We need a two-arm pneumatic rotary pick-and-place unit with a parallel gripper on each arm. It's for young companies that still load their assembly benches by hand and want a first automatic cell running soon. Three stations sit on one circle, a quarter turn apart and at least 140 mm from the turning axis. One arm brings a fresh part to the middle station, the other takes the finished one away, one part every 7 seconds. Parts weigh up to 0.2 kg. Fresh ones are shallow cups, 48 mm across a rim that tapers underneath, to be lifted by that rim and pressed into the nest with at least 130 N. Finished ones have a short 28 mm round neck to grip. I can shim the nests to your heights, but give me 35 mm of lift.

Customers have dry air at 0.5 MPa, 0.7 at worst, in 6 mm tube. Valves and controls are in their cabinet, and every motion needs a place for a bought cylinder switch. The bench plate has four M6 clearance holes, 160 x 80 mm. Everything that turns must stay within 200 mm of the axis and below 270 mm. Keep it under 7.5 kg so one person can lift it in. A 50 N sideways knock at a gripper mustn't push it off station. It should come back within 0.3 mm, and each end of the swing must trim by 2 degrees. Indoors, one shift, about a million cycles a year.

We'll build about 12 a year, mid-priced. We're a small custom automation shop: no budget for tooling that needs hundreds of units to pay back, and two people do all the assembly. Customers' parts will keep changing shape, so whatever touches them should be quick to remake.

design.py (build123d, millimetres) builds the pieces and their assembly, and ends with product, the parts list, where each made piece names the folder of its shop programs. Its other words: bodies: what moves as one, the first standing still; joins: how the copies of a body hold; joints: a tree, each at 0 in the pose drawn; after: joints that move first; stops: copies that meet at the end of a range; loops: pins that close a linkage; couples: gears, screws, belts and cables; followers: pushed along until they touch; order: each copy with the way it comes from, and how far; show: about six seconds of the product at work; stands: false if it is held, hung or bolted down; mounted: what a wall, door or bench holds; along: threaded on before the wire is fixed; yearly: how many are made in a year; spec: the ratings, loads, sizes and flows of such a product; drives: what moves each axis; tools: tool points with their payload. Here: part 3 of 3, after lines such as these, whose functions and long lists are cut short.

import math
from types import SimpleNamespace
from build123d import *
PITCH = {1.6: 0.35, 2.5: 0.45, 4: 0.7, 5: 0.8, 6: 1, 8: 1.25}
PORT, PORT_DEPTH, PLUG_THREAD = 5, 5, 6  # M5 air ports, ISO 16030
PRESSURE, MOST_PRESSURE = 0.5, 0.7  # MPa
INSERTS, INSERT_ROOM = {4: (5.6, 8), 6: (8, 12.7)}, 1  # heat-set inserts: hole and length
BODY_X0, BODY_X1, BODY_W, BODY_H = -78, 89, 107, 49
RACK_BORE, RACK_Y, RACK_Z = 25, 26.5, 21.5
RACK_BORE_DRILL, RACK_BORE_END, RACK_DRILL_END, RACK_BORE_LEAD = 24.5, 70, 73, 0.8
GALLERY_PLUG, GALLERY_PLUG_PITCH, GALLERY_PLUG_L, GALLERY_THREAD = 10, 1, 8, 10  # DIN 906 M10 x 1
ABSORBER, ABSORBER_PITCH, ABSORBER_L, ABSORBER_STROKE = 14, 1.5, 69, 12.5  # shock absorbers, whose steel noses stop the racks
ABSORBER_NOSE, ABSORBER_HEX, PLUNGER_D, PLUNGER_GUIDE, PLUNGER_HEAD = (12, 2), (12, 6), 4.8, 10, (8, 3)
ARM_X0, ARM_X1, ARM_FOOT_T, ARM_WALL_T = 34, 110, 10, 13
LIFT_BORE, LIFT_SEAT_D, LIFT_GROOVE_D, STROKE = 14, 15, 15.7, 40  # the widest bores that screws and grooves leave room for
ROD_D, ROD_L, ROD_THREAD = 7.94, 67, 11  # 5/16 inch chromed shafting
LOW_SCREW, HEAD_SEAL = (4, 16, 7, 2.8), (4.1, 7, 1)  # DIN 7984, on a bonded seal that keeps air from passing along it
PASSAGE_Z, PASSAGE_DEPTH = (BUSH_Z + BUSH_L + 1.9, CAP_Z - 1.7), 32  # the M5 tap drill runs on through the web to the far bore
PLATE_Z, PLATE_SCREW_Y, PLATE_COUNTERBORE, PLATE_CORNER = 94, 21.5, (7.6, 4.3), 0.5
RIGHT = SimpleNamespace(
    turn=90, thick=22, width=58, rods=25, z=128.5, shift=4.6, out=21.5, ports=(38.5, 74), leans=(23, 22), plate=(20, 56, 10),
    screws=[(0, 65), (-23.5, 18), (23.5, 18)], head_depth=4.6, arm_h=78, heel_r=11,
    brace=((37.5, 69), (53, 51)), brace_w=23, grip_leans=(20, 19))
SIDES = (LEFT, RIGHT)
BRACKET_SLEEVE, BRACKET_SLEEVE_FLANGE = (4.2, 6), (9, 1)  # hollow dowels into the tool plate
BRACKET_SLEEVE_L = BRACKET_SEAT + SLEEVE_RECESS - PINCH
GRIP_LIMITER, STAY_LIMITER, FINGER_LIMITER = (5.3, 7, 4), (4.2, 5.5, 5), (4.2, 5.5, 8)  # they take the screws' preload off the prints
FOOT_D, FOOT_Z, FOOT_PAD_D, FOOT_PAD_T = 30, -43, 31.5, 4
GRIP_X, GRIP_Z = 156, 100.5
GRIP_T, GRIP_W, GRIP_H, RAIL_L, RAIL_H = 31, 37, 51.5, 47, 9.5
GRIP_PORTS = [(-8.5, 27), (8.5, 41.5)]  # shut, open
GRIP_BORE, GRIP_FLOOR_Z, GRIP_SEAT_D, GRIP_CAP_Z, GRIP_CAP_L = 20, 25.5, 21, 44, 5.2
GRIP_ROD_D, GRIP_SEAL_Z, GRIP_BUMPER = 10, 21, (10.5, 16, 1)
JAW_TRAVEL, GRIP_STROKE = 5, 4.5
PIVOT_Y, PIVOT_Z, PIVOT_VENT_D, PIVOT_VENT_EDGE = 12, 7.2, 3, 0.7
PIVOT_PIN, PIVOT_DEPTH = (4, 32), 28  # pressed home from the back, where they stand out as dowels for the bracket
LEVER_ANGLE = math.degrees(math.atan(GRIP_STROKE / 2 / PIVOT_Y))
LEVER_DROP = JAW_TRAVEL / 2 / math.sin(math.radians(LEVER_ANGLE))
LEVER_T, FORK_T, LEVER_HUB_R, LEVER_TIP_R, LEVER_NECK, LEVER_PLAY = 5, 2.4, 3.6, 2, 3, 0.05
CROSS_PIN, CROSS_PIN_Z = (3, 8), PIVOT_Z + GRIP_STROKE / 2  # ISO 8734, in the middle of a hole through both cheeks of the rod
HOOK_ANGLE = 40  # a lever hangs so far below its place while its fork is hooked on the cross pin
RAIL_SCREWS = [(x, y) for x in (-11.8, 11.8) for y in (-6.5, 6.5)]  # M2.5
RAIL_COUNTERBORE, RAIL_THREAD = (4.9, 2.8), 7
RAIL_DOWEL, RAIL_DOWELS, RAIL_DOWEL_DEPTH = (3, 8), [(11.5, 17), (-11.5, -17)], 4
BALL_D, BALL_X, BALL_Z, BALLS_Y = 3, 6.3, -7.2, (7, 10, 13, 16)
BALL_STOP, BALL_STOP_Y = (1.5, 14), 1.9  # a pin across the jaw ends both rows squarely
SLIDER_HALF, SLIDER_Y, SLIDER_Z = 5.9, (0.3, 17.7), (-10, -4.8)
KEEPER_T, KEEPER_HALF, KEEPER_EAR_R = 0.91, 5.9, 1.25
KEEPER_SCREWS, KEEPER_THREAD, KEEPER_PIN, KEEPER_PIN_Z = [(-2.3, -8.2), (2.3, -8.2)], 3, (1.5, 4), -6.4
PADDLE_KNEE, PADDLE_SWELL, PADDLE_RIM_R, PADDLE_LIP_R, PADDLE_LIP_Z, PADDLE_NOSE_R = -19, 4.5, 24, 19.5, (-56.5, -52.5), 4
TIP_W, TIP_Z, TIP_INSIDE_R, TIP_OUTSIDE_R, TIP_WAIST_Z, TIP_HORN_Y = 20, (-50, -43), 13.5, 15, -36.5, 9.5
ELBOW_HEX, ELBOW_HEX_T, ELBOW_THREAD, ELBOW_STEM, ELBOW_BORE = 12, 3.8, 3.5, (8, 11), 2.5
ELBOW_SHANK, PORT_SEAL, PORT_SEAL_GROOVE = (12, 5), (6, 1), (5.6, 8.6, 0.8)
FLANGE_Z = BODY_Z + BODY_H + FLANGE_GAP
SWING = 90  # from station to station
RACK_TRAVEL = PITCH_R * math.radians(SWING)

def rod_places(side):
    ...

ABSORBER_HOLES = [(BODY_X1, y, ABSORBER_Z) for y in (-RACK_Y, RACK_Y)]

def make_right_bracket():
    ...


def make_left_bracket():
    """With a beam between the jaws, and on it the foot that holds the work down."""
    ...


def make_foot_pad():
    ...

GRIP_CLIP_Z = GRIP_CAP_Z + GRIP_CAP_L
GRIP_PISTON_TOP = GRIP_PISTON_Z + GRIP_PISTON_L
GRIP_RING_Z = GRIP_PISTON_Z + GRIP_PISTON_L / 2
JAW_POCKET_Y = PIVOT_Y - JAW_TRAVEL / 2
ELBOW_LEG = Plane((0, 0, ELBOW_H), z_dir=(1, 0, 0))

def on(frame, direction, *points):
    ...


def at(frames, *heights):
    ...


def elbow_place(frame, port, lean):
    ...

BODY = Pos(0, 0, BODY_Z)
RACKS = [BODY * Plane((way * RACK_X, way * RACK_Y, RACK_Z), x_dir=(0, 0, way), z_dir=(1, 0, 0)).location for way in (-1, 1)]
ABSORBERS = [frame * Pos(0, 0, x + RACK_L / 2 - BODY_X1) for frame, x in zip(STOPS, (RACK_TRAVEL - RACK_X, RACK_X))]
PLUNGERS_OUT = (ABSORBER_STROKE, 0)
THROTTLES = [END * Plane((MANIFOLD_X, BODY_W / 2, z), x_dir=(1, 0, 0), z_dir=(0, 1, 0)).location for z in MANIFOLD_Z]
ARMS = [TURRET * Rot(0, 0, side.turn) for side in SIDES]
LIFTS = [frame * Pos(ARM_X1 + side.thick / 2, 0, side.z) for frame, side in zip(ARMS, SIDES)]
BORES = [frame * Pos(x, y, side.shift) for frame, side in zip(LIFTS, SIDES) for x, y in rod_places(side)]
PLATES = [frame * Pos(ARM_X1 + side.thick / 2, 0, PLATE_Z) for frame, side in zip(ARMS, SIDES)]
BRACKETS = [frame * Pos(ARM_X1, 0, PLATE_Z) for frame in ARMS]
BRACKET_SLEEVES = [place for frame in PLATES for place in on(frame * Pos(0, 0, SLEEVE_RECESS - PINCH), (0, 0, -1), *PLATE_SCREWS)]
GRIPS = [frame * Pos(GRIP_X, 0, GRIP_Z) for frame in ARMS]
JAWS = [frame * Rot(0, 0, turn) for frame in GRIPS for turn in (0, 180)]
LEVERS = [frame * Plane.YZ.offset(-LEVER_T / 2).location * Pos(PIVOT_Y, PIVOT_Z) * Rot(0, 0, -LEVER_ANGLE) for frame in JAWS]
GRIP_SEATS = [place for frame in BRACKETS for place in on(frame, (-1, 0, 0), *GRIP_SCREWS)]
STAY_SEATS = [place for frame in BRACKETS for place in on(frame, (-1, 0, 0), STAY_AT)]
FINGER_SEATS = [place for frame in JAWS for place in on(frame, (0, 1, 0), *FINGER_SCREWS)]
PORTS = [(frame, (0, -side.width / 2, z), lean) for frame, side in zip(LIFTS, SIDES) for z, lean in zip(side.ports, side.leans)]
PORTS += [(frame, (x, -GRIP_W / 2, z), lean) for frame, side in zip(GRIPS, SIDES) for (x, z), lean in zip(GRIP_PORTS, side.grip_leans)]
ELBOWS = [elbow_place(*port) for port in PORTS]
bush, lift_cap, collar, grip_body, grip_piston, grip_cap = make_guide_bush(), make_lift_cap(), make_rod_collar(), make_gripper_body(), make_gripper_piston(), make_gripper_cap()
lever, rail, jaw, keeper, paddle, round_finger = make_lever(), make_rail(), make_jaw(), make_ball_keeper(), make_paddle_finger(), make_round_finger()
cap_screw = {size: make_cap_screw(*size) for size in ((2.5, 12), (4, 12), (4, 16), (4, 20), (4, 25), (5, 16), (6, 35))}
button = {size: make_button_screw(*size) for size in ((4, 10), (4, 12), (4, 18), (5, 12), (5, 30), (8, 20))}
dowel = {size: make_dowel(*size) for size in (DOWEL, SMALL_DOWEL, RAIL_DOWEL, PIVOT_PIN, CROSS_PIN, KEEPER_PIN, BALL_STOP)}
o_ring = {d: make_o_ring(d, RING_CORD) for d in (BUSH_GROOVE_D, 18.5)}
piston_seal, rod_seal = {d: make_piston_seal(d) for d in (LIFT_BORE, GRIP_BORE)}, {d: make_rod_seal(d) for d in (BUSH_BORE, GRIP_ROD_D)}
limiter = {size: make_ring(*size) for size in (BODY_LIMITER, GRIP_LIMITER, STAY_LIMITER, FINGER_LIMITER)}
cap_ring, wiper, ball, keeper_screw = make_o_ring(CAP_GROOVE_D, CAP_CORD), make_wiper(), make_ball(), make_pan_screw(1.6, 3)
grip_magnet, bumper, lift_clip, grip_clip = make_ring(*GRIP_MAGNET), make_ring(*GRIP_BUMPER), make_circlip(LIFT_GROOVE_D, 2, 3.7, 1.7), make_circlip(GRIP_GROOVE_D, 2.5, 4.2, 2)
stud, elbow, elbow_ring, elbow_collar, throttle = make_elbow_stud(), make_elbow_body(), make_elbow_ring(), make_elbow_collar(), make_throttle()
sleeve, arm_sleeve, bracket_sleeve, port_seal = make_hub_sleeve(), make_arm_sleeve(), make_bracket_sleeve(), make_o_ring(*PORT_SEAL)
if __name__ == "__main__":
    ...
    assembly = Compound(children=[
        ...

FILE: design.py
        *[place * cap_screw[4, 20] for place in on(PLATES[1] * Pos(0, 0, PLATE_COUNTERBORE[1]), (0, 0, -1), *rod_places(RIGHT))],  # Right rod screw
        BRACKETS[0] * make_left_bracket(),  # Left bracket-1
        BRACKETS[1] * make_right_bracket(),  # Right bracket-1
        BRACKETS[0] * Pos(GRIP_X - ARM_X1, 0, FOOT_Z) * make_foot_pad(),  # Foot pad-1
        *[place * bracket_sleeve for place in BRACKET_SLEEVES],  # Bracket sleeve
        *[place * button[4, 18] for place in at(BRACKET_SLEEVES, BRACKET_SLEEVE_L + BRACKET_SLEEVE_FLANGE[1])],  # Bracket screw
        *[place * limiter[GRIP_LIMITER] for place in at(GRIP_SEATS, -GRIP_LIMITER[2])],  # Gripper limiter
        *[place * button[5, 12] for place in GRIP_SEATS],  # Gripper screw
        *[place * limiter[STAY_LIMITER] for place in at(STAY_SEATS, -STAY_LIMITER[2])],  # Stay limiter
        *[place * button[4, 10] for place in STAY_SEATS],  # Stay screw
        *[place * grip_body for place in GRIPS],  # Gripper body
        *[place * rod_seal[GRIP_ROD_D] for place in at(GRIPS, GRIP_SEAL_Z)],  # Gripper rod seal
        *[place * bumper for place in at(GRIPS, GRIP_FLOOR_Z)],  # Gripper bumper
        *[place * grip_piston for place in GRIPS],  # Gripper piston
        *[place * piston_seal[GRIP_BORE] for place in at(GRIPS, GRIP_RING_Z)],  # Gripper piston seal
        *[place * grip_magnet for place in at(GRIPS, GRIP_PISTON_TOP)],  # Gripper magnet
        *[place * grip_cap for place in at(GRIPS, GRIP_CAP_Z)],  # Gripper cap
        *[place * o_ring[18.5] for place in at(GRIPS, GRIP_CAP_Z + GRIP_CAP_L / 2)],  # Gripper cap O-ring
        *[place * grip_clip for place in at(GRIPS, GRIP_CLIP_Z)],  # Gripper circlip
        *[on(frame, (-1, 0, 0), (CROSS_PIN[1] / 2, 0, CROSS_PIN_Z))[0] * dowel[CROSS_PIN] for frame in GRIPS],  # Cross pin
        *[place * lever for place in LEVERS],  # Lever
        *[place * dowel[PIVOT_PIN] for frame in GRIPS for place in on(frame, (-1, 0, 0), *[(PIVOT_DEPTH - GRIP_T / 2, y, PIVOT_Z) for y in (PIVOT_Y, -PIVOT_Y)])],  # Pivot pin
        *[place * rail for place in GRIPS],  # Rail
        *[frame * Pos(x, y, RAIL_DOWEL_DEPTH - RAIL_DOWEL[1]) * dowel[RAIL_DOWEL] for frame in GRIPS for x, y in RAIL_DOWELS],  # Rail dowel
        *[place * cap_screw[2.5, 12] for frame in GRIPS for place in on(frame * Pos(0, 0, RAIL_COUNTERBORE[1] - RAIL_H), (0, 0, -1), *RAIL_SCREWS)],  # Rail screw
        *[place * jaw for place in JAWS],  # Jaw
        *[on(frame, (1, 0, 0), (-BALL_STOP[1] / 2, BALL_STOP_Y, BALL_Z))[0] * dowel[BALL_STOP] for frame in JAWS],  # Ball stop pin
        *[frame * Pos(x, y, BALL_Z) * ball for frame in JAWS for y in BALLS_Y for x in (-BALL_X, BALL_X)],  # Ball
        *[frame * Plane.XZ.offset(-SLIDER_Y[1] - KEEPER_T).location * keeper for frame in JAWS],  # Ball keeper
        *[place * keeper_screw for frame in JAWS for place in on(frame, (0, 1, 0), *[(x, SLIDER_Y[1] + KEEPER_T, z) for x, z in KEEPER_SCREWS])],  # Keeper screw
        *[on(frame, (0, -1, 0), (0, SLIDER_Y[1] + KEEPER_T, KEEPER_PIN_Z))[0] * dowel[KEEPER_PIN] for frame in JAWS],  # Keeper pin
        *[place * paddle for place in JAWS[:2]],  # Paddle finger
        *[place * round_finger for place in JAWS[2:]],  # Round finger
        *[place * limiter[FINGER_LIMITER] for place in at(FINGER_SEATS, -FINGER_LIMITER[2])],  # Finger limiter
        *[place * button[4, 12] for place in FINGER_SEATS],  # Finger screw
        *[elbow_place(frame, port, 90) * stud for frame, port, _ in PORTS],  # Elbow stud
        *[place * port_seal for place in at(ELBOWS, PORT_SEAL_GROOVE[2] / 2)],  # Elbow seal
        *[place * elbow for place in ELBOWS],  # Elbow body
        *[place * ELBOW_LEG.location * elbow_ring for place in ELBOWS],  # Elbow ring
        *[place * ELBOW_LEG.location * elbow_collar for place in ELBOWS],  # Elbow collar
    ])


def n(name, *numbers):
    return [f"{name}-{k}" for k in numbers]


def upto(name, last, first=1):
    return n(name, *range(first, last + 1))


def point(frame, *p):
    return [round(v, 4) for v in (frame * Pos(*p)).position]


def way(frame, *direction):
    return [round(v, 6) for v in (frame * Pos(*direction)).position - frame.position]


def put(copies, direction=(0, 0, 1), travel=30):
    return {"put": copies if isinstance(copies, list) else [copies], "from": list(direction), "travel": travel}


def made(name, material, finish, **more):
    return {name: {"folder": name.lower().replace(" ", "_"), "material": material, "finish": finish, **more}}


def bought(name, what, **more):
    return {name: {"bought": what, **more}}


def male(d, pitch, length):
    return [{"male": True, "d": d, "pitch": pitch, "from": [0, 0, 0], "to": [0, 0, -length]}]


def female(d, length):
    return [{"male": False, "d": d, "pitch": PITCH[d], "from": [0, 0, 0], "to": [0, 0, -length]}]

def lift_copies(i):
    """What stays with lift i's body, and what moves with its rods."""
    side, pair = ("Left", "Right")[i], (2 * i + 1, 2 * i + 2)
    fixed = [f"{side} lift body-1", *(n("Port plug", 5, 6) if i else [])]
    fixed += [c for name in ("Lift dowel", "Guide bush", "Bush O-ring", "Lift rod seal", "Wiper", "Lower cushion", "Bush circlip", "Lift cap", "Lift cap O-ring", "Lift cap circlip", "Elbow seal", *ELBOW_PARTS) for c in n(name, *pair)]
    moving = [f"{side} tool plate-1", f"{side} bracket-1", *n(f"{side} rod screw", 1, 2), *(n("Rod collar", 1, 2) if i else ["Foot pad-1"])]
    moving += [c for name in ("Lift piston", "Lift piston seal", "Upper cushion", "Lift magnet", "Lift wear ring", "Piston half", "Piston screw seal", PISTON_SCREW, "Lift rod",
                              "Bracket sleeve", "Bracket screw", "Gripper limiter", "Gripper screw", "Pivot pin", "Rail dowel") for c in n(name, *pair)]
    moving += [f"{name}-{i + 1}" for name in ("Gripper body", "Gripper rod seal", "Gripper bumper", "Gripper cap", "Gripper cap O-ring", "Gripper circlip", "Rail", "Stay limiter", "Stay screw")]
    moving += upto("Rail screw", 4 * i + 4, 4 * i + 1) + [c for name in ("Elbow seal", *ELBOW_PARTS) for c in n(name, 2 * i + 5, 2 * i + 6)]
    return fixed, moving


def finger_name(k):
    return f"Paddle finger-{k}" if k < 3 else f"Round finger-{k - 2}"


def fit_elbow(k, frame):
    outward = way(frame, 0, -1, 0)
    return [put(f"Elbow seal-{k}", outward, 10), put([f"{name}-{k}" for name in ELBOW_PARTS], outward, 10)]


def lift_steps(i):
    side, frame, pair = ("Left", "Right")[i], LIFTS[i], (2 * i + 1, 2 * i + 2)
    steps = [put(f"{side} lift body-1"), put(n("Lift dowel", *pair), way(frame, -1, 0, 0))]
    for k in pair:
        steps += [
            {"group": f"piston {k}", "steps": [put(f"Lift rod-{k}"), put(f"Piston half-{k}"), put(f"Lift magnet-{k}"), put(f"Lift wear ring-{k}"), put(f"Lift piston-{k}"),
                                               put(f"Piston screw seal-{k}"), put(f"{PISTON_SCREW}-{k}"), put(f"Lift piston seal-{k}"), put(f"Upper cushion-{k}")]},
            put(f"@piston {k}", UPWARD, 130),
            {"group": f"cap {k}", "steps": [put(f"Lift cap-{k}"), put(f"Lift cap O-ring-{k}")]},
            put(f"@cap {k}"), put(f"Lift cap circlip-{k}"),
            {"group": f"bush {k}", "steps": [put(f"Guide bush-{k}"), put(f"Bush O-ring-{k}"), put(f"Lift rod seal-{k}"), put(f"Wiper-{k}", DOWNWARD), put(f"Lower cushion-{k}")]},
            put(f"@bush {k}", DOWNWARD, 70), put(f"Bush circlip-{k}", DOWNWARD, 50),
        ]
    if i:
        steps += [put(n("Port plug", 5, 6), way(frame, 0, 1, 0)), put(n("Rod collar", 1, 2), DOWNWARD)]
    steps += [put(f"{side} tool plate-1", DOWNWARD), put(n(f"{side} rod screw", 1, 2), DOWNWARD)]
    return steps + [s for k in pair for s in fit_elbow(k, frame)]


def hook_lever(k):
    """Its open fork slides onto the cross pin from below, and it swings up to its pivot."""
    frame = JAWS[k - 1]
    along_fork = way(frame * Rot(-HOOK_ANGLE - LEVER_ANGLE, 0, 0), 0, 1, 0)
    return {**put(f"Lever-{k}", along_fork), "turn": {"at": point(frame, 0, 0, CROSS_PIN_Z), "axis": way(frame, -1, 0, 0), "angle": HOOK_ANGLE}}


def gripper_steps(i):
    frame, g, pair = GRIPS[i], i + 1, (2 * i + 1, 2 * i + 2)
    guide = [put(f"Rail-{g}")]
    for k in pair:
        outward = way(JAWS[k - 1], 0, 1, 0)
        guide += [{"group": f"slider {k}", "steps": [put(f"Jaw-{k}"), put(f"Ball stop pin-{k}", way(frame, 1, 0, 0))]}, put(f"@slider {k}", outward),
                  *[put(n("Ball", b, b + 1), outward) for b in range(8 * k - 7, 8 * k, 2)],
                  put(f"Keeper pin-{k}", outward), put(f"Ball keeper-{k}", outward), put(n("Keeper screw", 2 * k - 1, 2 * k), outward)]
    return [
        put(f"Gripper body-{g}"), put(f"Gripper rod seal-{g}", UPWARD, 40), put(f"Gripper bumper-{g}", UPWARD, 40),
        # The cross pin is pressed into the bare piston by a punch with a depth stop, while a forked steel filler in the slot backs the cheeks.
        {"group": f"gripper piston {g}", "steps": [put(f"Gripper piston-{g}"), put(f"Cross pin-{g}", way(frame, -1, 0, 0)), put(f"Gripper piston seal-{g}"), put(f"Gripper magnet-{g}")]},
        put(f"@gripper piston {g}", UPWARD, 55),
        {"group": f"gripper cap {g}", "steps": [put(f"Gripper cap-{g}"), put(f"Gripper cap O-ring-{g}")]},
        put(f"@gripper cap {g}"), put(f"Gripper circlip-{g}"),
        *[hook_lever(k) for k in pair], put(n("Pivot pin", *pair), way(frame, -1, 0, 0), 40),
        put(n("Rail dowel", *pair), DOWNWARD),
        {"group": f"guide {g}", "steps": guide}, put(f"@guide {g}", DOWNWARD), put(upto("Rail screw", 4 * g, 4 * g - 3), DOWNWARD, 50),
        *[s for k in pair for s in fit_elbow(k + 4, frame)],
    ]


def tool_steps(i):
    side, frame, pair = ("Left", "Right")[i], GRIPS[i], (2 * i + 1, 2 * i + 2)
    inward = way(frame, -1, 0, 0)
    steps = [*gripper_steps(i), put(f"{side} bracket-1", inward, 60),
             *[put([*n(f"Gripper {name}", *pair), f"Stay {name}-{i + 1}"], inward) for name in ("limiter", "screw")]]
    steps += [] if i else [put("Foot pad-1", DOWNWARD)]
    for k in pair:
        outward = way(JAWS[k - 1], 0, 1, 0)
        steps += [put(finger_name(k), outward), *[put(n(name, 2 * k - 1, 2 * k), outward) for name in ("Finger limiter", "Finger screw")]]
    return steps


def rack_steps(k):
    return [put(f"Rack piston-{k}"), *[put("Rack magnet-1", (0, 1, 0))] * (k == 2),
            put(f"Wear ring-{2 * k - 1}", RIGHTWARD), put(f"Wear ring-{2 * k}", LEFTWARD), put(f"Lip seal-{2 * k - 1}", RIGHTWARD), put(f"Lip seal-{2 * k}", LEFTWARD)]


def arm_steps(i):
    side, outward = ("Left", "Right")[i], way(ARMS[i], 1, 0, 0)
    first, last = ((1, 2), (3, 5))[i]
    return [
        {"group": f"{side} arm", "steps": [put(f"{side} arm-1"), put(upto("Arm insert", last, first), outward)]},
        put(f"@{side} arm"), put(upto("Arm sleeve", 4 * i + 4, 4 * i + 1)), put(upto("Arm screw", 4 * i + 4, 4 * i + 1), UPWARD, 40),
        {"group": f"{side} lift", "steps": lift_steps(i)}, put(f"@{side} lift", outward), put(upto("Lift screw", last, first), outward, 40),
        {"group": f"{side} tool", "steps": tool_steps(i)}, put(f"@{side} tool", outward, 60),
        put(n("Bracket sleeve", 2 * i + 1, 2 * i + 2), DOWNWARD), put(n("Bracket screw", 2 * i + 1, 2 * i + 2), DOWNWARD),
    ]


UPWARD, DOWNWARD, LEFTWARD, RIGHTWARD = (0, 0, 1), (0, 0, -1), (-1, 0, 0), (1, 0, 0)
ELBOW_PARTS, PISTON_SCREW = ("Elbow stud", "Elbow body", "Elbow ring", "Elbow collar"), "Piston screw, thread lock"
ELBOW = "push-in swivel elbow M5 to 6 mm tube"
DAMPER = "self-compensating shock absorber M14 x 1.5 for pressure chambers, with stop nose, 12.5 stroke, 20 J"
ALUMINIUM, STAINLESS, NITRILE = "aluminium 6061-T6", "stainless steel 420", "rubber NBR"
GREY, WHITE, PALE, SILVER = "#8b94a3 plastic", "#e6e6e4 plastic", "#c9cbca plastic", "#cfd1cc anodised aluminium"
RUBBER = {"material": NITRILE, "finish": "black rubber"}
URETHANE = {"material": "TPU", "finish": "#c8a040 plastic"}
MAGNET = {"material": "neodymium", "finish": "nickel"}
HARD_PIN = {"material": "bearing steel 100Cr6", "finish": "blackened steel"}
CLIP = {"material": "spring steel", "finish": "blackened steel", "flexible": True}
LIMITER = {"material": "steel", "finish": "zinc steel"}
GUIDE_RING = {"material": "acetal (POM)", "finish": "white plastic", "flexible": True}
STOP_THREADS = [{"male": False, "d": ABSORBER, "pitch": ABSORBER_PITCH, "from": [x, y, z], "to": [RACK_DRILL_END + 5, y, z]} for x, y, z in ABSORBER_HOLES]
ABSORBER_THREAD = [{"male": True, "d": ABSORBER, "pitch": ABSORBER_PITCH, "from": [0, 0, ABSORBER_L - ABSORBER_HEX[1]], "to": [0, 0, ABSORBER_NOSE[1]]}]
HANDS = ("left", "right")
area = lambda d, rod=0: math.pi / 4 * (d * d - rod * rod)
RACK_JOINTS, RACK_AREA = ((1, "front rack"), (2, "rear rack")), 2 * area(RACK_BORE)  # the rear piston adds its force through the pinion
LIFT_AREA, GRIP_AREA = 2 * area(LIFT_BORE, ROD_D), area(GRIP_BORE, GRIP_ROD_D)  # the rod sides, which lift and grip
LIFTED = {f"{hand} lift": -side.out for hand, side in zip(HANDS, SIDES)}
LOWERED = {f"{hand} lift": STROKE - side.out for hand, side in zip(HANDS, SIDES)}


def air(mouth, chamber, pose, bore):
    return {"of": "air", "bar": 10 * MOST_PRESSURE, "in": mouth, "out": chamber, "open": pose, "bore": bore}


# Each port's way to the chambers that it feeds
AIR = [air(point(THROTTLES[k], 0, 0, 0), point(BODY, x, y, RACK_Z + 7), {"front rack": 0}, 2)
       for k, way_y in enumerate((-1, 1)) for x, y in ((BODY_X0 + 1, way_y * RACK_Y), (RACK_DRILL_END - 1, -way_y * RACK_Y))]
AIR += [air(point(ELBOWS[k], 0, 0, 0), point(BORES[k | 1], 6.2, 0, PASSAGE_Z[k % 2]), {f"{HANDS[k // 2]} lift": 0}, 1.2) for k in range(4)]
AIR += [air(point(ELBOWS[4 + k], 0, 0, 0), point(GRIPS[k // 2], 0, 8.5, GRIP_PORTS[k % 2][1] + 1), {f"{HANDS[k // 2]} grip": 0}, 1.2) for k in range(4)]

# The rated grip on each kind of finger, and the left lift's rated push on its foot
JAW_FORCE, PUSH = round(GRIP_AREA * PRESSURE / 2 * PIVOT_Y / LEVER_DROP), round(2 * area(LIFT_BORE) * PRESSURE)
TIPS = [point(GRIPS[0], 0, PADDLE_LIP_R, PADDLE_LIP_Z[0]), point(GRIPS[1], 0, TIP_INSIDE_R, sum(TIP_Z) / 2)]
LOADS = [{"on": finger_name(2 * i + 1), "newtons": JAW_FORCE, "way": way(GRIPS[i], 0, 1, 0), "at": TIPS[i]} for i in range(2)]
LOADS += [{"on": "Left bracket-1", "newtons": PUSH, "way": [0, 0, 1], "at": point(BRACKETS[0], GRIP_X - ARM_X1, 0, FOOT_Z)}]

product = {
    "name": "Two-arm pneumatic rotary pick-and-place unit with parallel grippers",
    "yearly": 12,
    "pieces": {
        **made("Cradle", "PETG", GREY), **made("Hub", "PETG", GREY), **made("Left arm", "PETG", GREY), **made("Right arm", "PETG", GREY),
        **made("Left bracket", "PETG", WHITE), **made("Right bracket", "PETG", WHITE), **made("Foot pad", NITRILE, "black rubber"),
        **made("Paddle finger", "PETG", PALE), **made("Round finger", "PETG", PALE),
        **made("Rotary body", ALUMINIUM, "#6a5f3e anodised aluminium", threads=STOP_THREADS), **made("End plate", ALUMINIUM, "#857c4c anodised aluminium"),
        **made("End gasket", NITRILE, "black rubber"), **made("Nameplate", "aluminium 5052-H32", "#26323a anodised aluminium"),
        **made("Rack piston", "steel C45", "steel"), **made("Pinion", "case-hardening steel 16MnCr5", "steel"),
        **made("Bearing retainer", "stainless steel 304", "stainless steel"), **made("Flange", ALUMINIUM, "#9a9255 anodised aluminium"),
        **made("Left lift body", ALUMINIUM, SILVER), **made("Right lift body", ALUMINIUM, SILVER),
        **made("Left tool plate", ALUMINIUM, "#15171c anodised aluminium"), **made("Right tool plate", ALUMINIUM, SILVER),
        **made("Lift rod", "hardened shaft steel", "chrome"), **made("Rod collar", "stainless steel 303", "stainless steel"),
        **made("Lift piston", ALUMINIUM, "aluminium"), **made("Piston half", ALUMINIUM, "aluminium"), **made("Lift cap", ALUMINIUM, "aluminium"),
        **made("Guide bush", "phosphor bronze", "bronze"),
        **made("Gripper body", ALUMINIUM, SILVER), **made("Gripper piston", "stainless steel 303", "stainless steel"), **made("Gripper cap", ALUMINIUM, "aluminium"),
        **made("Lever", STAINLESS, "stainless steel"), **made("Rail", STAINLESS, "stainless steel"), **made("Jaw", STAINLESS, "stainless steel"),
        **made("Ball keeper", "stainless steel 304", "stainless steel"),
        **made("Arm sleeve", "stainless steel 303", "stainless steel"), **made("Bracket sleeve", "stainless steel 303", "stainless steel"),
        # Screws that clamp only metal are set with medium thread lock; those that pass through PETG, which it would craze, have a dry nylon patch.
        **bought("Bench insert", "brass heat-set insert M6 x 12.7, for an 8 hole", material="brass", finish="brass", threads=female(6, INSERTS[6][1])),
        **bought("Arm insert", "brass heat-set insert M4 x 8, for a 5.6 hole", material="brass", finish="brass", threads=female(4, INSERTS[4][1])),
        **bought("Body washer", "ISO7089 M6"), **bought("Body screw", "ISO4762 M6x35"), **bought("End plate screw", "ISO4762 M5x16"),
        **bought("Retainer screw", "ISO7380 M4x10"), **bought("Flange screw", "ISO4762 M4x16"), **bought("Hub screw", "ISO7380 M8x20", finish="stainless steel"),
        **bought("Arm screw", "ISO7380 M5x30", finish="stainless steel"), **bought("Lift screw", "ISO4762 M4x25", finish="stainless steel"),
        **bought(PISTON_SCREW, "low head cap screw DIN 7984 M4 x 16", material="steel", finish="blackened steel", threads=male(4, PITCH[4], LOW_SCREW[1])),
        **bought("Piston screw seal", "bonded seal washer M4, 4.1 x 7 x 1", material="steel", finish="zinc steel"),
        **bought("Left rod screw", "ISO4762 M4x12"), **bought("Right rod screw", "ISO4762 M4x20"), **bought("Bracket screw", "ISO7380 M4x18", finish="stainless steel"),
        **bought("Gripper screw", "ISO7380 M5x12", finish="stainless steel"), **bought("Stay screw", "ISO7380 M4x10", finish="stainless steel"), **bought("Rail screw", "ISO4762 M2.5x12"),
        **bought("Keeper screw", "ISO7045 M1.6x3", finish="stainless steel"), **bought("Finger screw", "ISO7380 M4x12", finish="stainless steel"),
        **bought("Port plug", "ISO4026 M5x4", finish="blackened steel"), **bought("Stop nut", "ISO4035 M14x1.5"),
        **bought("Shock absorber", DAMPER, material="steel", finish="blackened steel", grams=56, threads=ABSORBER_THREAD),
        **bought("Absorber plunger", DAMPER, material="steel", finish="chrome", grams=4),
        **bought("Gallery plug", "DIN 906 pipe plug M10x1", material="steel", finish="zinc steel", threads=male(GALLERY_PLUG, GALLERY_PLUG_PITCH, GALLERY_PLUG_L)),
        **bought("Body limiter", "compression limiter M6, 6.4 x 9 x 22", **LIMITER),
        **bought("Hub sleeve", "flanged compression limiter M8, 8.4 x 11 x 10", **LIMITER), **bought("Gripper limiter", "compression limiter M5, 5.3 x 7 x 4", **LIMITER),
        **bought("Stay limiter", "compression limiter M4, 4.2 x 5.5 x 5", **LIMITER), **bought("Finger limiter", "compression limiter M4, 4.2 x 5.5 x 8", **LIMITER),
        **bought("Elbow seal", "ORING 6x1"), **bought("Throttle seal", "ORING 6x1"),
        **bought("Seal washer", "bonded thread seal washer M14", material="steel", finish="zinc steel"),
        **bought("Pinion pin", "ISO2338 3x10"), **bought("Hub dowel", "ISO2338 6x16"), **bought("Body dowel", "ISO2338 6x16"), **bought("Rail dowel", "ISO2338 3x8"),
        **bought("End plate dowel", "ISO2338 4x10"), **bought("Lift dowel", "ISO2338 4x10"), **bought("Ball stop pin", "ISO2338 1.5x14"),
        **bought("Pivot pin", "hardened dowel pin ISO 8734 4 x 32", **HARD_PIN), **bought("Cross pin", "hardened dowel pin ISO 8734 3 x 8", **HARD_PIN),
        **bought("Keeper pin", "ISO2338 1.5x4", finish="blackened steel"),
        **bought("Ball", "BALL 3"),  # grade 10, picked for size to give each jaw its light preload
        **bought("Lower bearing outer ring", "BEARING 6902"), **bought("Lower bearing inner ring", "BEARING 6902"),
        **bought("Upper bearing outer ring", "deep-groove ball bearing 6006-2RS, 30 x 55 x 13", material="steel", finish="steel", grams=78),
        **bought("Upper bearing inner ring", "deep-groove ball bearing 6006-2RS, 30 x 55 x 13", material="steel", finish="steel", grams=42),
        **bought("Lip seal", "pneumatic piston lip seal 25 x 19 x 3, NBR", **RUBBER), **bought("Wiper", "rod wiper 8 x 11 x 1.8, NBR", **RUBBER),
        **bought("Wear ring", "split guide ring 25 x 22 x 3.8", **GUIDE_RING), **bought("Lift wear ring", "split guide ring 14 x 11 x 2", **GUIDE_RING),
        **bought("Bush O-ring", "ORING 11.5x1.5"), **bought("Lift cap O-ring", "ORING 13.5x1"), **bought("Gripper cap O-ring", "ORING 18.5x1.5"),
        **bought("Lift rod seal", "pneumatic rod lip seal 8 x 11 x 2.2, NBR", **RUBBER), **bought("Lift piston seal", "pneumatic double-lip piston seal 14 x 10 x 1.8, NBR", **RUBBER),
        **bought("Gripper rod seal", "pneumatic rod lip seal 10 x 13 x 2.2, NBR", **RUBBER), **bought("Gripper piston seal", "pneumatic double-lip piston seal 20 x 16 x 1.8, NBR", **RUBBER),
        **bought("Gripper bumper", "urethane washer 10.5 x 16 x 1", **URETHANE),
        **bought("Lower cushion", "split urethane washer 8.2 x 11 x 1", **URETHANE), **bought("Upper cushion", "split urethane washer 8.2 x 11 x 1", **URETHANE),
        **bought("Rack magnet", "MAGNET 10x3"), **bought("Lift magnet", "ring magnet 11 x 6.6 x 2", **MAGNET), **bought("Gripper magnet", "ring magnet 18 x 12.1 x 2.5", **MAGNET),
        **bought("Bush circlip", "internal spiral retaining ring 15 x 1, without lugs", **CLIP),
        **bought("Lift cap circlip", "internal circlip DIN 472 15 x 1", **CLIP), **bought("Gripper circlip", "internal circlip DIN 472 22 x 1", **CLIP),
        **bought("Elbow stud", ELBOW, material="brass", finish="brass", grams=5, threads=male(PORT, PITCH[PORT], ELBOW_THREAD)),
        **bought("Elbow body", ELBOW, material="PBT", finish="#1d2026 plastic", grams=4), **bought("Elbow ring", ELBOW, material="zinc", finish="nickel", grams=1.5),
        **bought("Elbow collar", ELBOW, material="acetal (POM)", finish="#0b50f0 plastic", grams=0.7),
        **bought("Throttle", "meter-out speed controller M5 to 6 mm tube", material="PBT", finish="#1d2026 plastic", grams=9, threads=male(PORT, PITCH[PORT], ELBOW_THREAD)),
    },
    "bodies": {
        "base": ["Cradle-1", "Rotary body-1"],
        **{name: [*n("Rack piston", k), *["Rack magnet-1"] * (k == 2), *n("Lip seal", 2 * k - 1, 2 * k), *n("Wear ring", 2 * k - 1, 2 * k)] for k, name in RACK_JOINTS},
        **{f"plunger {k}": n("Absorber plunger", k) for k in (1, 2)},
        "turret": ["Pinion-1", "Lower bearing inner ring-1", "Upper bearing inner ring-1", "Pinion pin-1", "Flange-1", *upto("Flange screw", 6), *upto("Hub dowel", 2),
                   "Hub-1", *upto("Hub sleeve", 4), *upto("Hub screw", 4), "Left arm-1", "Right arm-1", *upto("Arm sleeve", 8), *upto("Arm screw", 8), *upto("Arm insert", 5), *upto("Lift screw", 5),
                   *lift_copies(0)[0], *lift_copies(1)[0]],
        **{f"{hand} slide": lift_copies(i)[1] for i, hand in enumerate(HANDS)},
        **{f"{hand} gripper piston": [f"{name}-{i + 1}" for name in ("Gripper piston", "Gripper piston seal", "Gripper magnet", "Cross pin")] for i, hand in enumerate(HANDS)},
        **{f"lever {k}": n("Lever", k) for k in range(1, 5)},
        **{f"jaw {k}": [f"Jaw-{k}", f"Ball keeper-{k}", f"Keeper pin-{k}", f"Ball stop pin-{k}", finger_name(k), *upto("Ball", 8 * k, 8 * k - 7),
                        *n("Keeper screw", 2 * k - 1, 2 * k), *n("Finger limiter", 2 * k - 1, 2 * k), *n("Finger screw", 2 * k - 1, 2 * k)] for k in range(1, 5)},
    },
    "joins": [
        ["Nameplate-1", "Rotary body-1", "glue"], ["Foot pad-1", "Left bracket-1", "glue"],
        ["Lower bearing inner ring-1", "Pinion-1", "press"],
        ["Upper bearing inner ring-1", "Pinion-1", "press"], ["Pinion pin-1", "Pinion-1", "press"],
        # The knurled inserts are melted into the prints, not pressed cold
        *[[c, "Cradle-1", "press"] for c in upto("Bench insert", 4)],
        *[[c, "Left arm-1", "press"] for c in n("Arm insert", 1, 2)], *[[c, "Right arm-1", "press"] for c in n("Arm insert", 3, 4, 5)],
        # Pressed pins also get retaining compound.
        *[[c, "Flange-1", "press"] for c in n("Hub dowel", 1, 2)], *[[c, "Rotary body-1", "press"] for c in n("Body dowel", 1, 2) + n("End plate dowel", 1, 2)],
        *[[f"Lift dowel-{k + 1}", f"{HANDS[k // 2].title()} lift body-1", "press"] for k in range(4)],
        ["Rack magnet-1", "Rack piston-2", "glue"],
        *[[f"{a}-{k}", f"{b}-{k}", "glue"] for a, b in (("Lower cushion", "Guide bush"), ("Upper cushion", "Lift piston")) for k in range(1, 5)],
        *[[f"{a}-{k}", f"{b}-{k}", how] for a, b, how in (("Gripper magnet", "Gripper piston", "glue"), ("Gripper bumper", "Gripper body", "glue"), ("Cross pin", "Gripper piston", "press")) for k in (1, 2)],
        *[[f"{name}-{k}", f"Gripper body-{(k + 1) // 2}", "press"] for name in ("Pivot pin", "Rail dowel") for k in range(1, 5)],
        *[[f"{name}-{k}", f"Jaw-{k}", "glue"] for name in ("Keeper pin", "Ball stop pin") for k in range(1, 5)],
        # An elbow comes as one unit: its body swivels on the stud, and its collar is snapped in and slides
        *[[f"{a}-{k}", f"{b}-{k}", "press"] for a, b in zip(ELBOW_PARTS, ELBOW_PARTS[1:]) for k in range(1, 9)],
        # The plugs are screwed in with anaerobic thread sealant
        *[[f"Port plug-{k + 1}", f"{('End plate', 'Rotary body', 'Right lift body')[k // 2]}-1", "glue"] for k in range(6)],
        *[[c, "Rotary body-1", "glue"] for c in n("Gallery plug", 1, 2)],
    ],
    "joints": [
        # Screwed in or out, the shock absorbers set each end of the swing by 3 degrees either way; the ranges are those as set
        {"name": "swing", "type": "hinge", "on": "base", "moves": "turret", "at": [0, 0, FLANGE_Z], "axis": [0, 0, 1], "range": [0, SWING]},
        {"name": "front rack", "type": "slide", "on": "base", "moves": "front rack", "at": point(RACKS[0], 0, 0, 0), "axis": [1, 0, 0], "range": [0, RACK_TRAVEL], "after": LIFTED},
        {"name": "rear rack", "type": "slide", "on": "base", "moves": "rear rack", "at": point(RACKS[1], 0, 0, 0), "axis": [-1, 0, 0], "range": [0, RACK_TRAVEL]},
        *[{"name": f"plunger {k + 1}", "type": "slide", "on": "base", "moves": f"plunger {k + 1}", "at": point(frame, 0, 0, 0), "axis": [1, 0, 0],
           "range": [out - ABSORBER_STROKE, out]} for k, (frame, out) in enumerate(zip(ABSORBERS, PLUNGERS_OUT))],
        *[{"name": f"{hand} lift", "type": "slide", "on": "turret", "moves": f"{hand} slide", "at": point(LIFTS[i], 0, 0, 0), "axis": [0, 0, -1],
           "range": [LIFTED[f"{hand} lift"], LOWERED[f"{hand} lift"]]} for i, hand in enumerate(HANDS)],
        *[{"name": f"{hand} grip", "type": "slide", "on": f"{hand} slide", "moves": f"{hand} gripper piston", "at": point(GRIPS[i], 0, 0, GRIP_RING_Z), "axis": [0, 0, -1],
           "range": [0, GRIP_STROKE]} for i, hand in enumerate(HANDS)],
        *[{"name": f"lever {k + 1}", "type": "hinge", "on": f"{HANDS[k // 2]} slide", "moves": f"lever {k + 1}", "at": point(frame, 0, PIVOT_Y, PIVOT_Z), "axis": way(frame, 1, 0, 0),
           "range": [0, 2 * LEVER_ANGLE]} for k, frame in enumerate(JAWS)],
        *[{"name": f"jaw {k + 1}", "type": "slide", "on": f"{HANDS[k // 2]} slide", "moves": f"jaw {k + 1}", "at": point(frame, 0, JAW_POCKET_Y, BALL_Z), "axis": way(frame, 0, 1, 0),
           "range": [0, JAW_TRAVEL]} for k, frame in enumerate(JAWS)],
    ],
    "couples": [{"follows": "swing", "drive": "front rack", "ratio": SWING / RACK_TRAVEL, "between": ["Pinion-1", "Rack piston-1"]},
                {"follows": "rear rack", "drive": "swing", "ratio": RACK_TRAVEL / SWING, "between": ["Rack piston-2", "Pinion-1"]}],
    "followers": [{"joint": f"plunger {k}", "between": [f"Absorber plunger-{k}", f"Rack piston-{k}"], "toward": -1} for k in (1, 2)],
    "loops": [
        *[{"type": "slot", "between": [f"lever {k + 1}", f"{HANDS[k // 2]} gripper piston"], "at": point(JAWS[k], -FORK_T / 2, 0, CROSS_PIN_Z), "axis": way(JAWS[k], 1, 0, 0), "along": way(frame, 1, 0, 0)} for k, frame in enumerate(LEVERS)],
        *[{"type": "slot", "between": [f"jaw {k + 1}", f"lever {k + 1}"], "at": point(frame, 0, -LEVER_DROP, LEVER_T / 2), "axis": way(JAWS[k], 1, 0, 0), "along": [0, 0, 1]} for k, frame in enumerate(LEVERS)],
    ],
    "stops": [
        {"joint": "front rack", "at": 0, "between": ["Rack piston-2", "Shock absorber-2"]}, {"joint": "front rack", "at": RACK_TRAVEL, "between": ["Rack piston-1", "Shock absorber-1"]},
        *[{"joint": f"{hand} lift", "at": LIFTED[f"{hand} lift"], "between": [f"Upper cushion-{2 * i + 1}", f"Lift cap-{2 * i + 1}"]} for i, hand in enumerate(HANDS)],
        *[{"joint": f"{hand} lift", "at": LOWERED[f"{hand} lift"], "between": [f"Piston half-{2 * i + 1}", f"Lower cushion-{2 * i + 1}"]} for i, hand in enumerate(HANDS)],
        *[{"joint": f"{hand} grip", "at": 0, "between": [f"Gripper piston-{i + 1}", f"Gripper cap-{i + 1}"]} for i, hand in enumerate(HANDS)],
        *[{"joint": f"{hand} grip", "at": GRIP_STROKE, "between": [f"Gripper piston-{i + 1}", f"Gripper bumper-{i + 1}"]} for i, hand in enumerate(HANDS)],
    ],
    # Supply: dry air at 0.5 to 0.7 MPa, 0.9 normal litres a cycle without the tubes, through a regulator locked at 0.5 MPa, a soft-start valve and five 5/2 valves in the cell's cabinet; the unit has no electrics.
    # Swing valve: the two throttles on the end plate. Lift valves: upper elbow down, lower elbow up. Grip valves: upper elbow opens, lower elbow shuts.
    # The two rack pistons drive the swing together: 8.8 N m at the pinion (12.4 at 0.7 MPa). At each end a rack pushes a plunger home and seats on steel.
    # A swing that nothing throttles, as after the air was let out, brings 13.9 J (19.4 at 0.7 MPa) to a 20 J shock absorber.
    # The 6 mm tubes, the lifts' throttles in them, pilot check valves with hand vents in those that raise the lifts and shut the grippers, and the reed switches for the slots belong to the cell; the tubes come from above and are tied to the arms' braces.
    # Its controller swings only with both lifts up (lowered, the left bracket would strike the cradle); its stop button and its guard's door drop the valves' supply.
    "drives": [
        {"joint": "front rack", "by": ["Rotary body-1", "Rack piston-1"], "rated": int(RACK_AREA * PRESSURE), "peak": int(RACK_AREA * MOST_PRESSURE), "speed": 38},
        *[{"joint": f"{hand} lift", "by": [f"{hand.title()} lift body-1", f"Lift piston-{2 * i + 1}"], "rated": int(LIFT_AREA * PRESSURE), "peak": int(LIFT_AREA * MOST_PRESSURE), "speed": 150} for i, hand in enumerate(HANDS)],
        *[{"joint": f"{hand} grip", "by": [f"Gripper body-{i + 1}", f"Gripper piston-{i + 1}"], "rated": int(GRIP_AREA * PRESSURE), "peak": int(GRIP_AREA * MOST_PRESSURE), "speed": 30} for i, hand in enumerate(HANDS)],
    ],
    "tools": [{"on": finger_name(2 * i + 1), "at": tip, "payload_kg": 0.2} for i, tip in enumerate(TIPS)],
    # Seals, wear rings and circlips are stretched or squeezed into their grooves, not slid straight in
    "order": [
        {"group": "rotary actuator", "steps": [
            put("Rotary body-1"), put(n("End plate dowel", 1, 2), LEFTWARD),
            *[put([f"Shock absorber-{k}", f"Absorber plunger-{k}"], RIGHTWARD, 50) for k in (1, 2)], put(n("Seal washer", 1, 2), RIGHTWARD, 50), put(n("Stop nut", 1, 2), RIGHTWARD, 50),
            *[s for k in (1, 2) for s in ({"group": f"rack {k}", "steps": rack_steps(k)}, put(f"@rack {k}", LEFTWARD, 160))],
            # A gauge on the end plate's dowels holds both racks by their slots; the pinion goes in with its pin where that gauge points.
            {"group": "pinion", "steps": [put("Pinion-1"), put("Pinion pin-1"), put(["Upper bearing outer ring-1", "Upper bearing inner ring-1"]),
                                          put(["Lower bearing outer ring-1", "Lower bearing inner ring-1"], DOWNWARD)]},
            put("@pinion", UPWARD, 60), put("Bearing retainer-1"), put(upto("Retainer screw", 4)),
            put("End gasket-1", LEFTWARD), put("End plate-1", LEFTWARD), put(upto("End plate screw", 4), LEFTWARD),
            put(n("Port plug", 1, 2), (0, -1, 0)), put("Port plug-3"), put("Port plug-4", (0, 1, 0)), put(n("Gallery plug", 1, 2), RIGHTWARD),
            put(n("Throttle seal", 1, 2), (0, 1, 0)), put(n("Throttle", 1, 2), (0, 1, 0)),
            put("Flange-1"), put(upto("Flange screw", 6)), put(n("Hub dowel", 1, 2)), put(n("Body dowel", 1, 2), DOWNWARD), put("Nameplate-1", (0, -1, 0))]},
        put("Cradle-1"), put(upto("Bench insert", 4), DOWNWARD), put("@rotary actuator", UPWARD, 60), put(upto("Body limiter", 4), DOWNWARD, 50), put(upto("Body washer", 4), DOWNWARD), put(upto("Body screw", 4), DOWNWARD, 60),
        put("Hub-1"), put(upto("Hub sleeve", 4)), put(upto("Hub screw", 4)),
        *arm_steps(0), *arm_steps(1),
    ],
    "show": [
        {"move": {"left grip": GRIP_STROKE, "right grip": GRIP_STROKE}, "seconds": 0.3},
        {"move": LOWERED, "seconds": 0.4},
        {"move": {"left grip": 0, "right grip": 0}, "seconds": 0.3},
        {"move": LIFTED, "seconds": 0.5},
        {"move": {"front rack": RACK_TRAVEL}, "seconds": 1.5},
        {"move": LOWERED, "seconds": 0.5},
        {"move": {"left grip": GRIP_STROKE, "right grip": GRIP_STROKE}, "seconds": 0.3},
        {"move": LIFTED, "seconds": 0.5},
        {"move": {"front rack": 0}, "seconds": 1.5},
        {"move": {"left lift": 0, "right lift": 0, "left grip": 0, "right grip": 0}, "seconds": 0.5},
    ],
    "stands": False,
    "mounted": ["Cradle-1"],
    "spec": {"grams": 5500, "flows": AIR, "loads": LOADS},
}
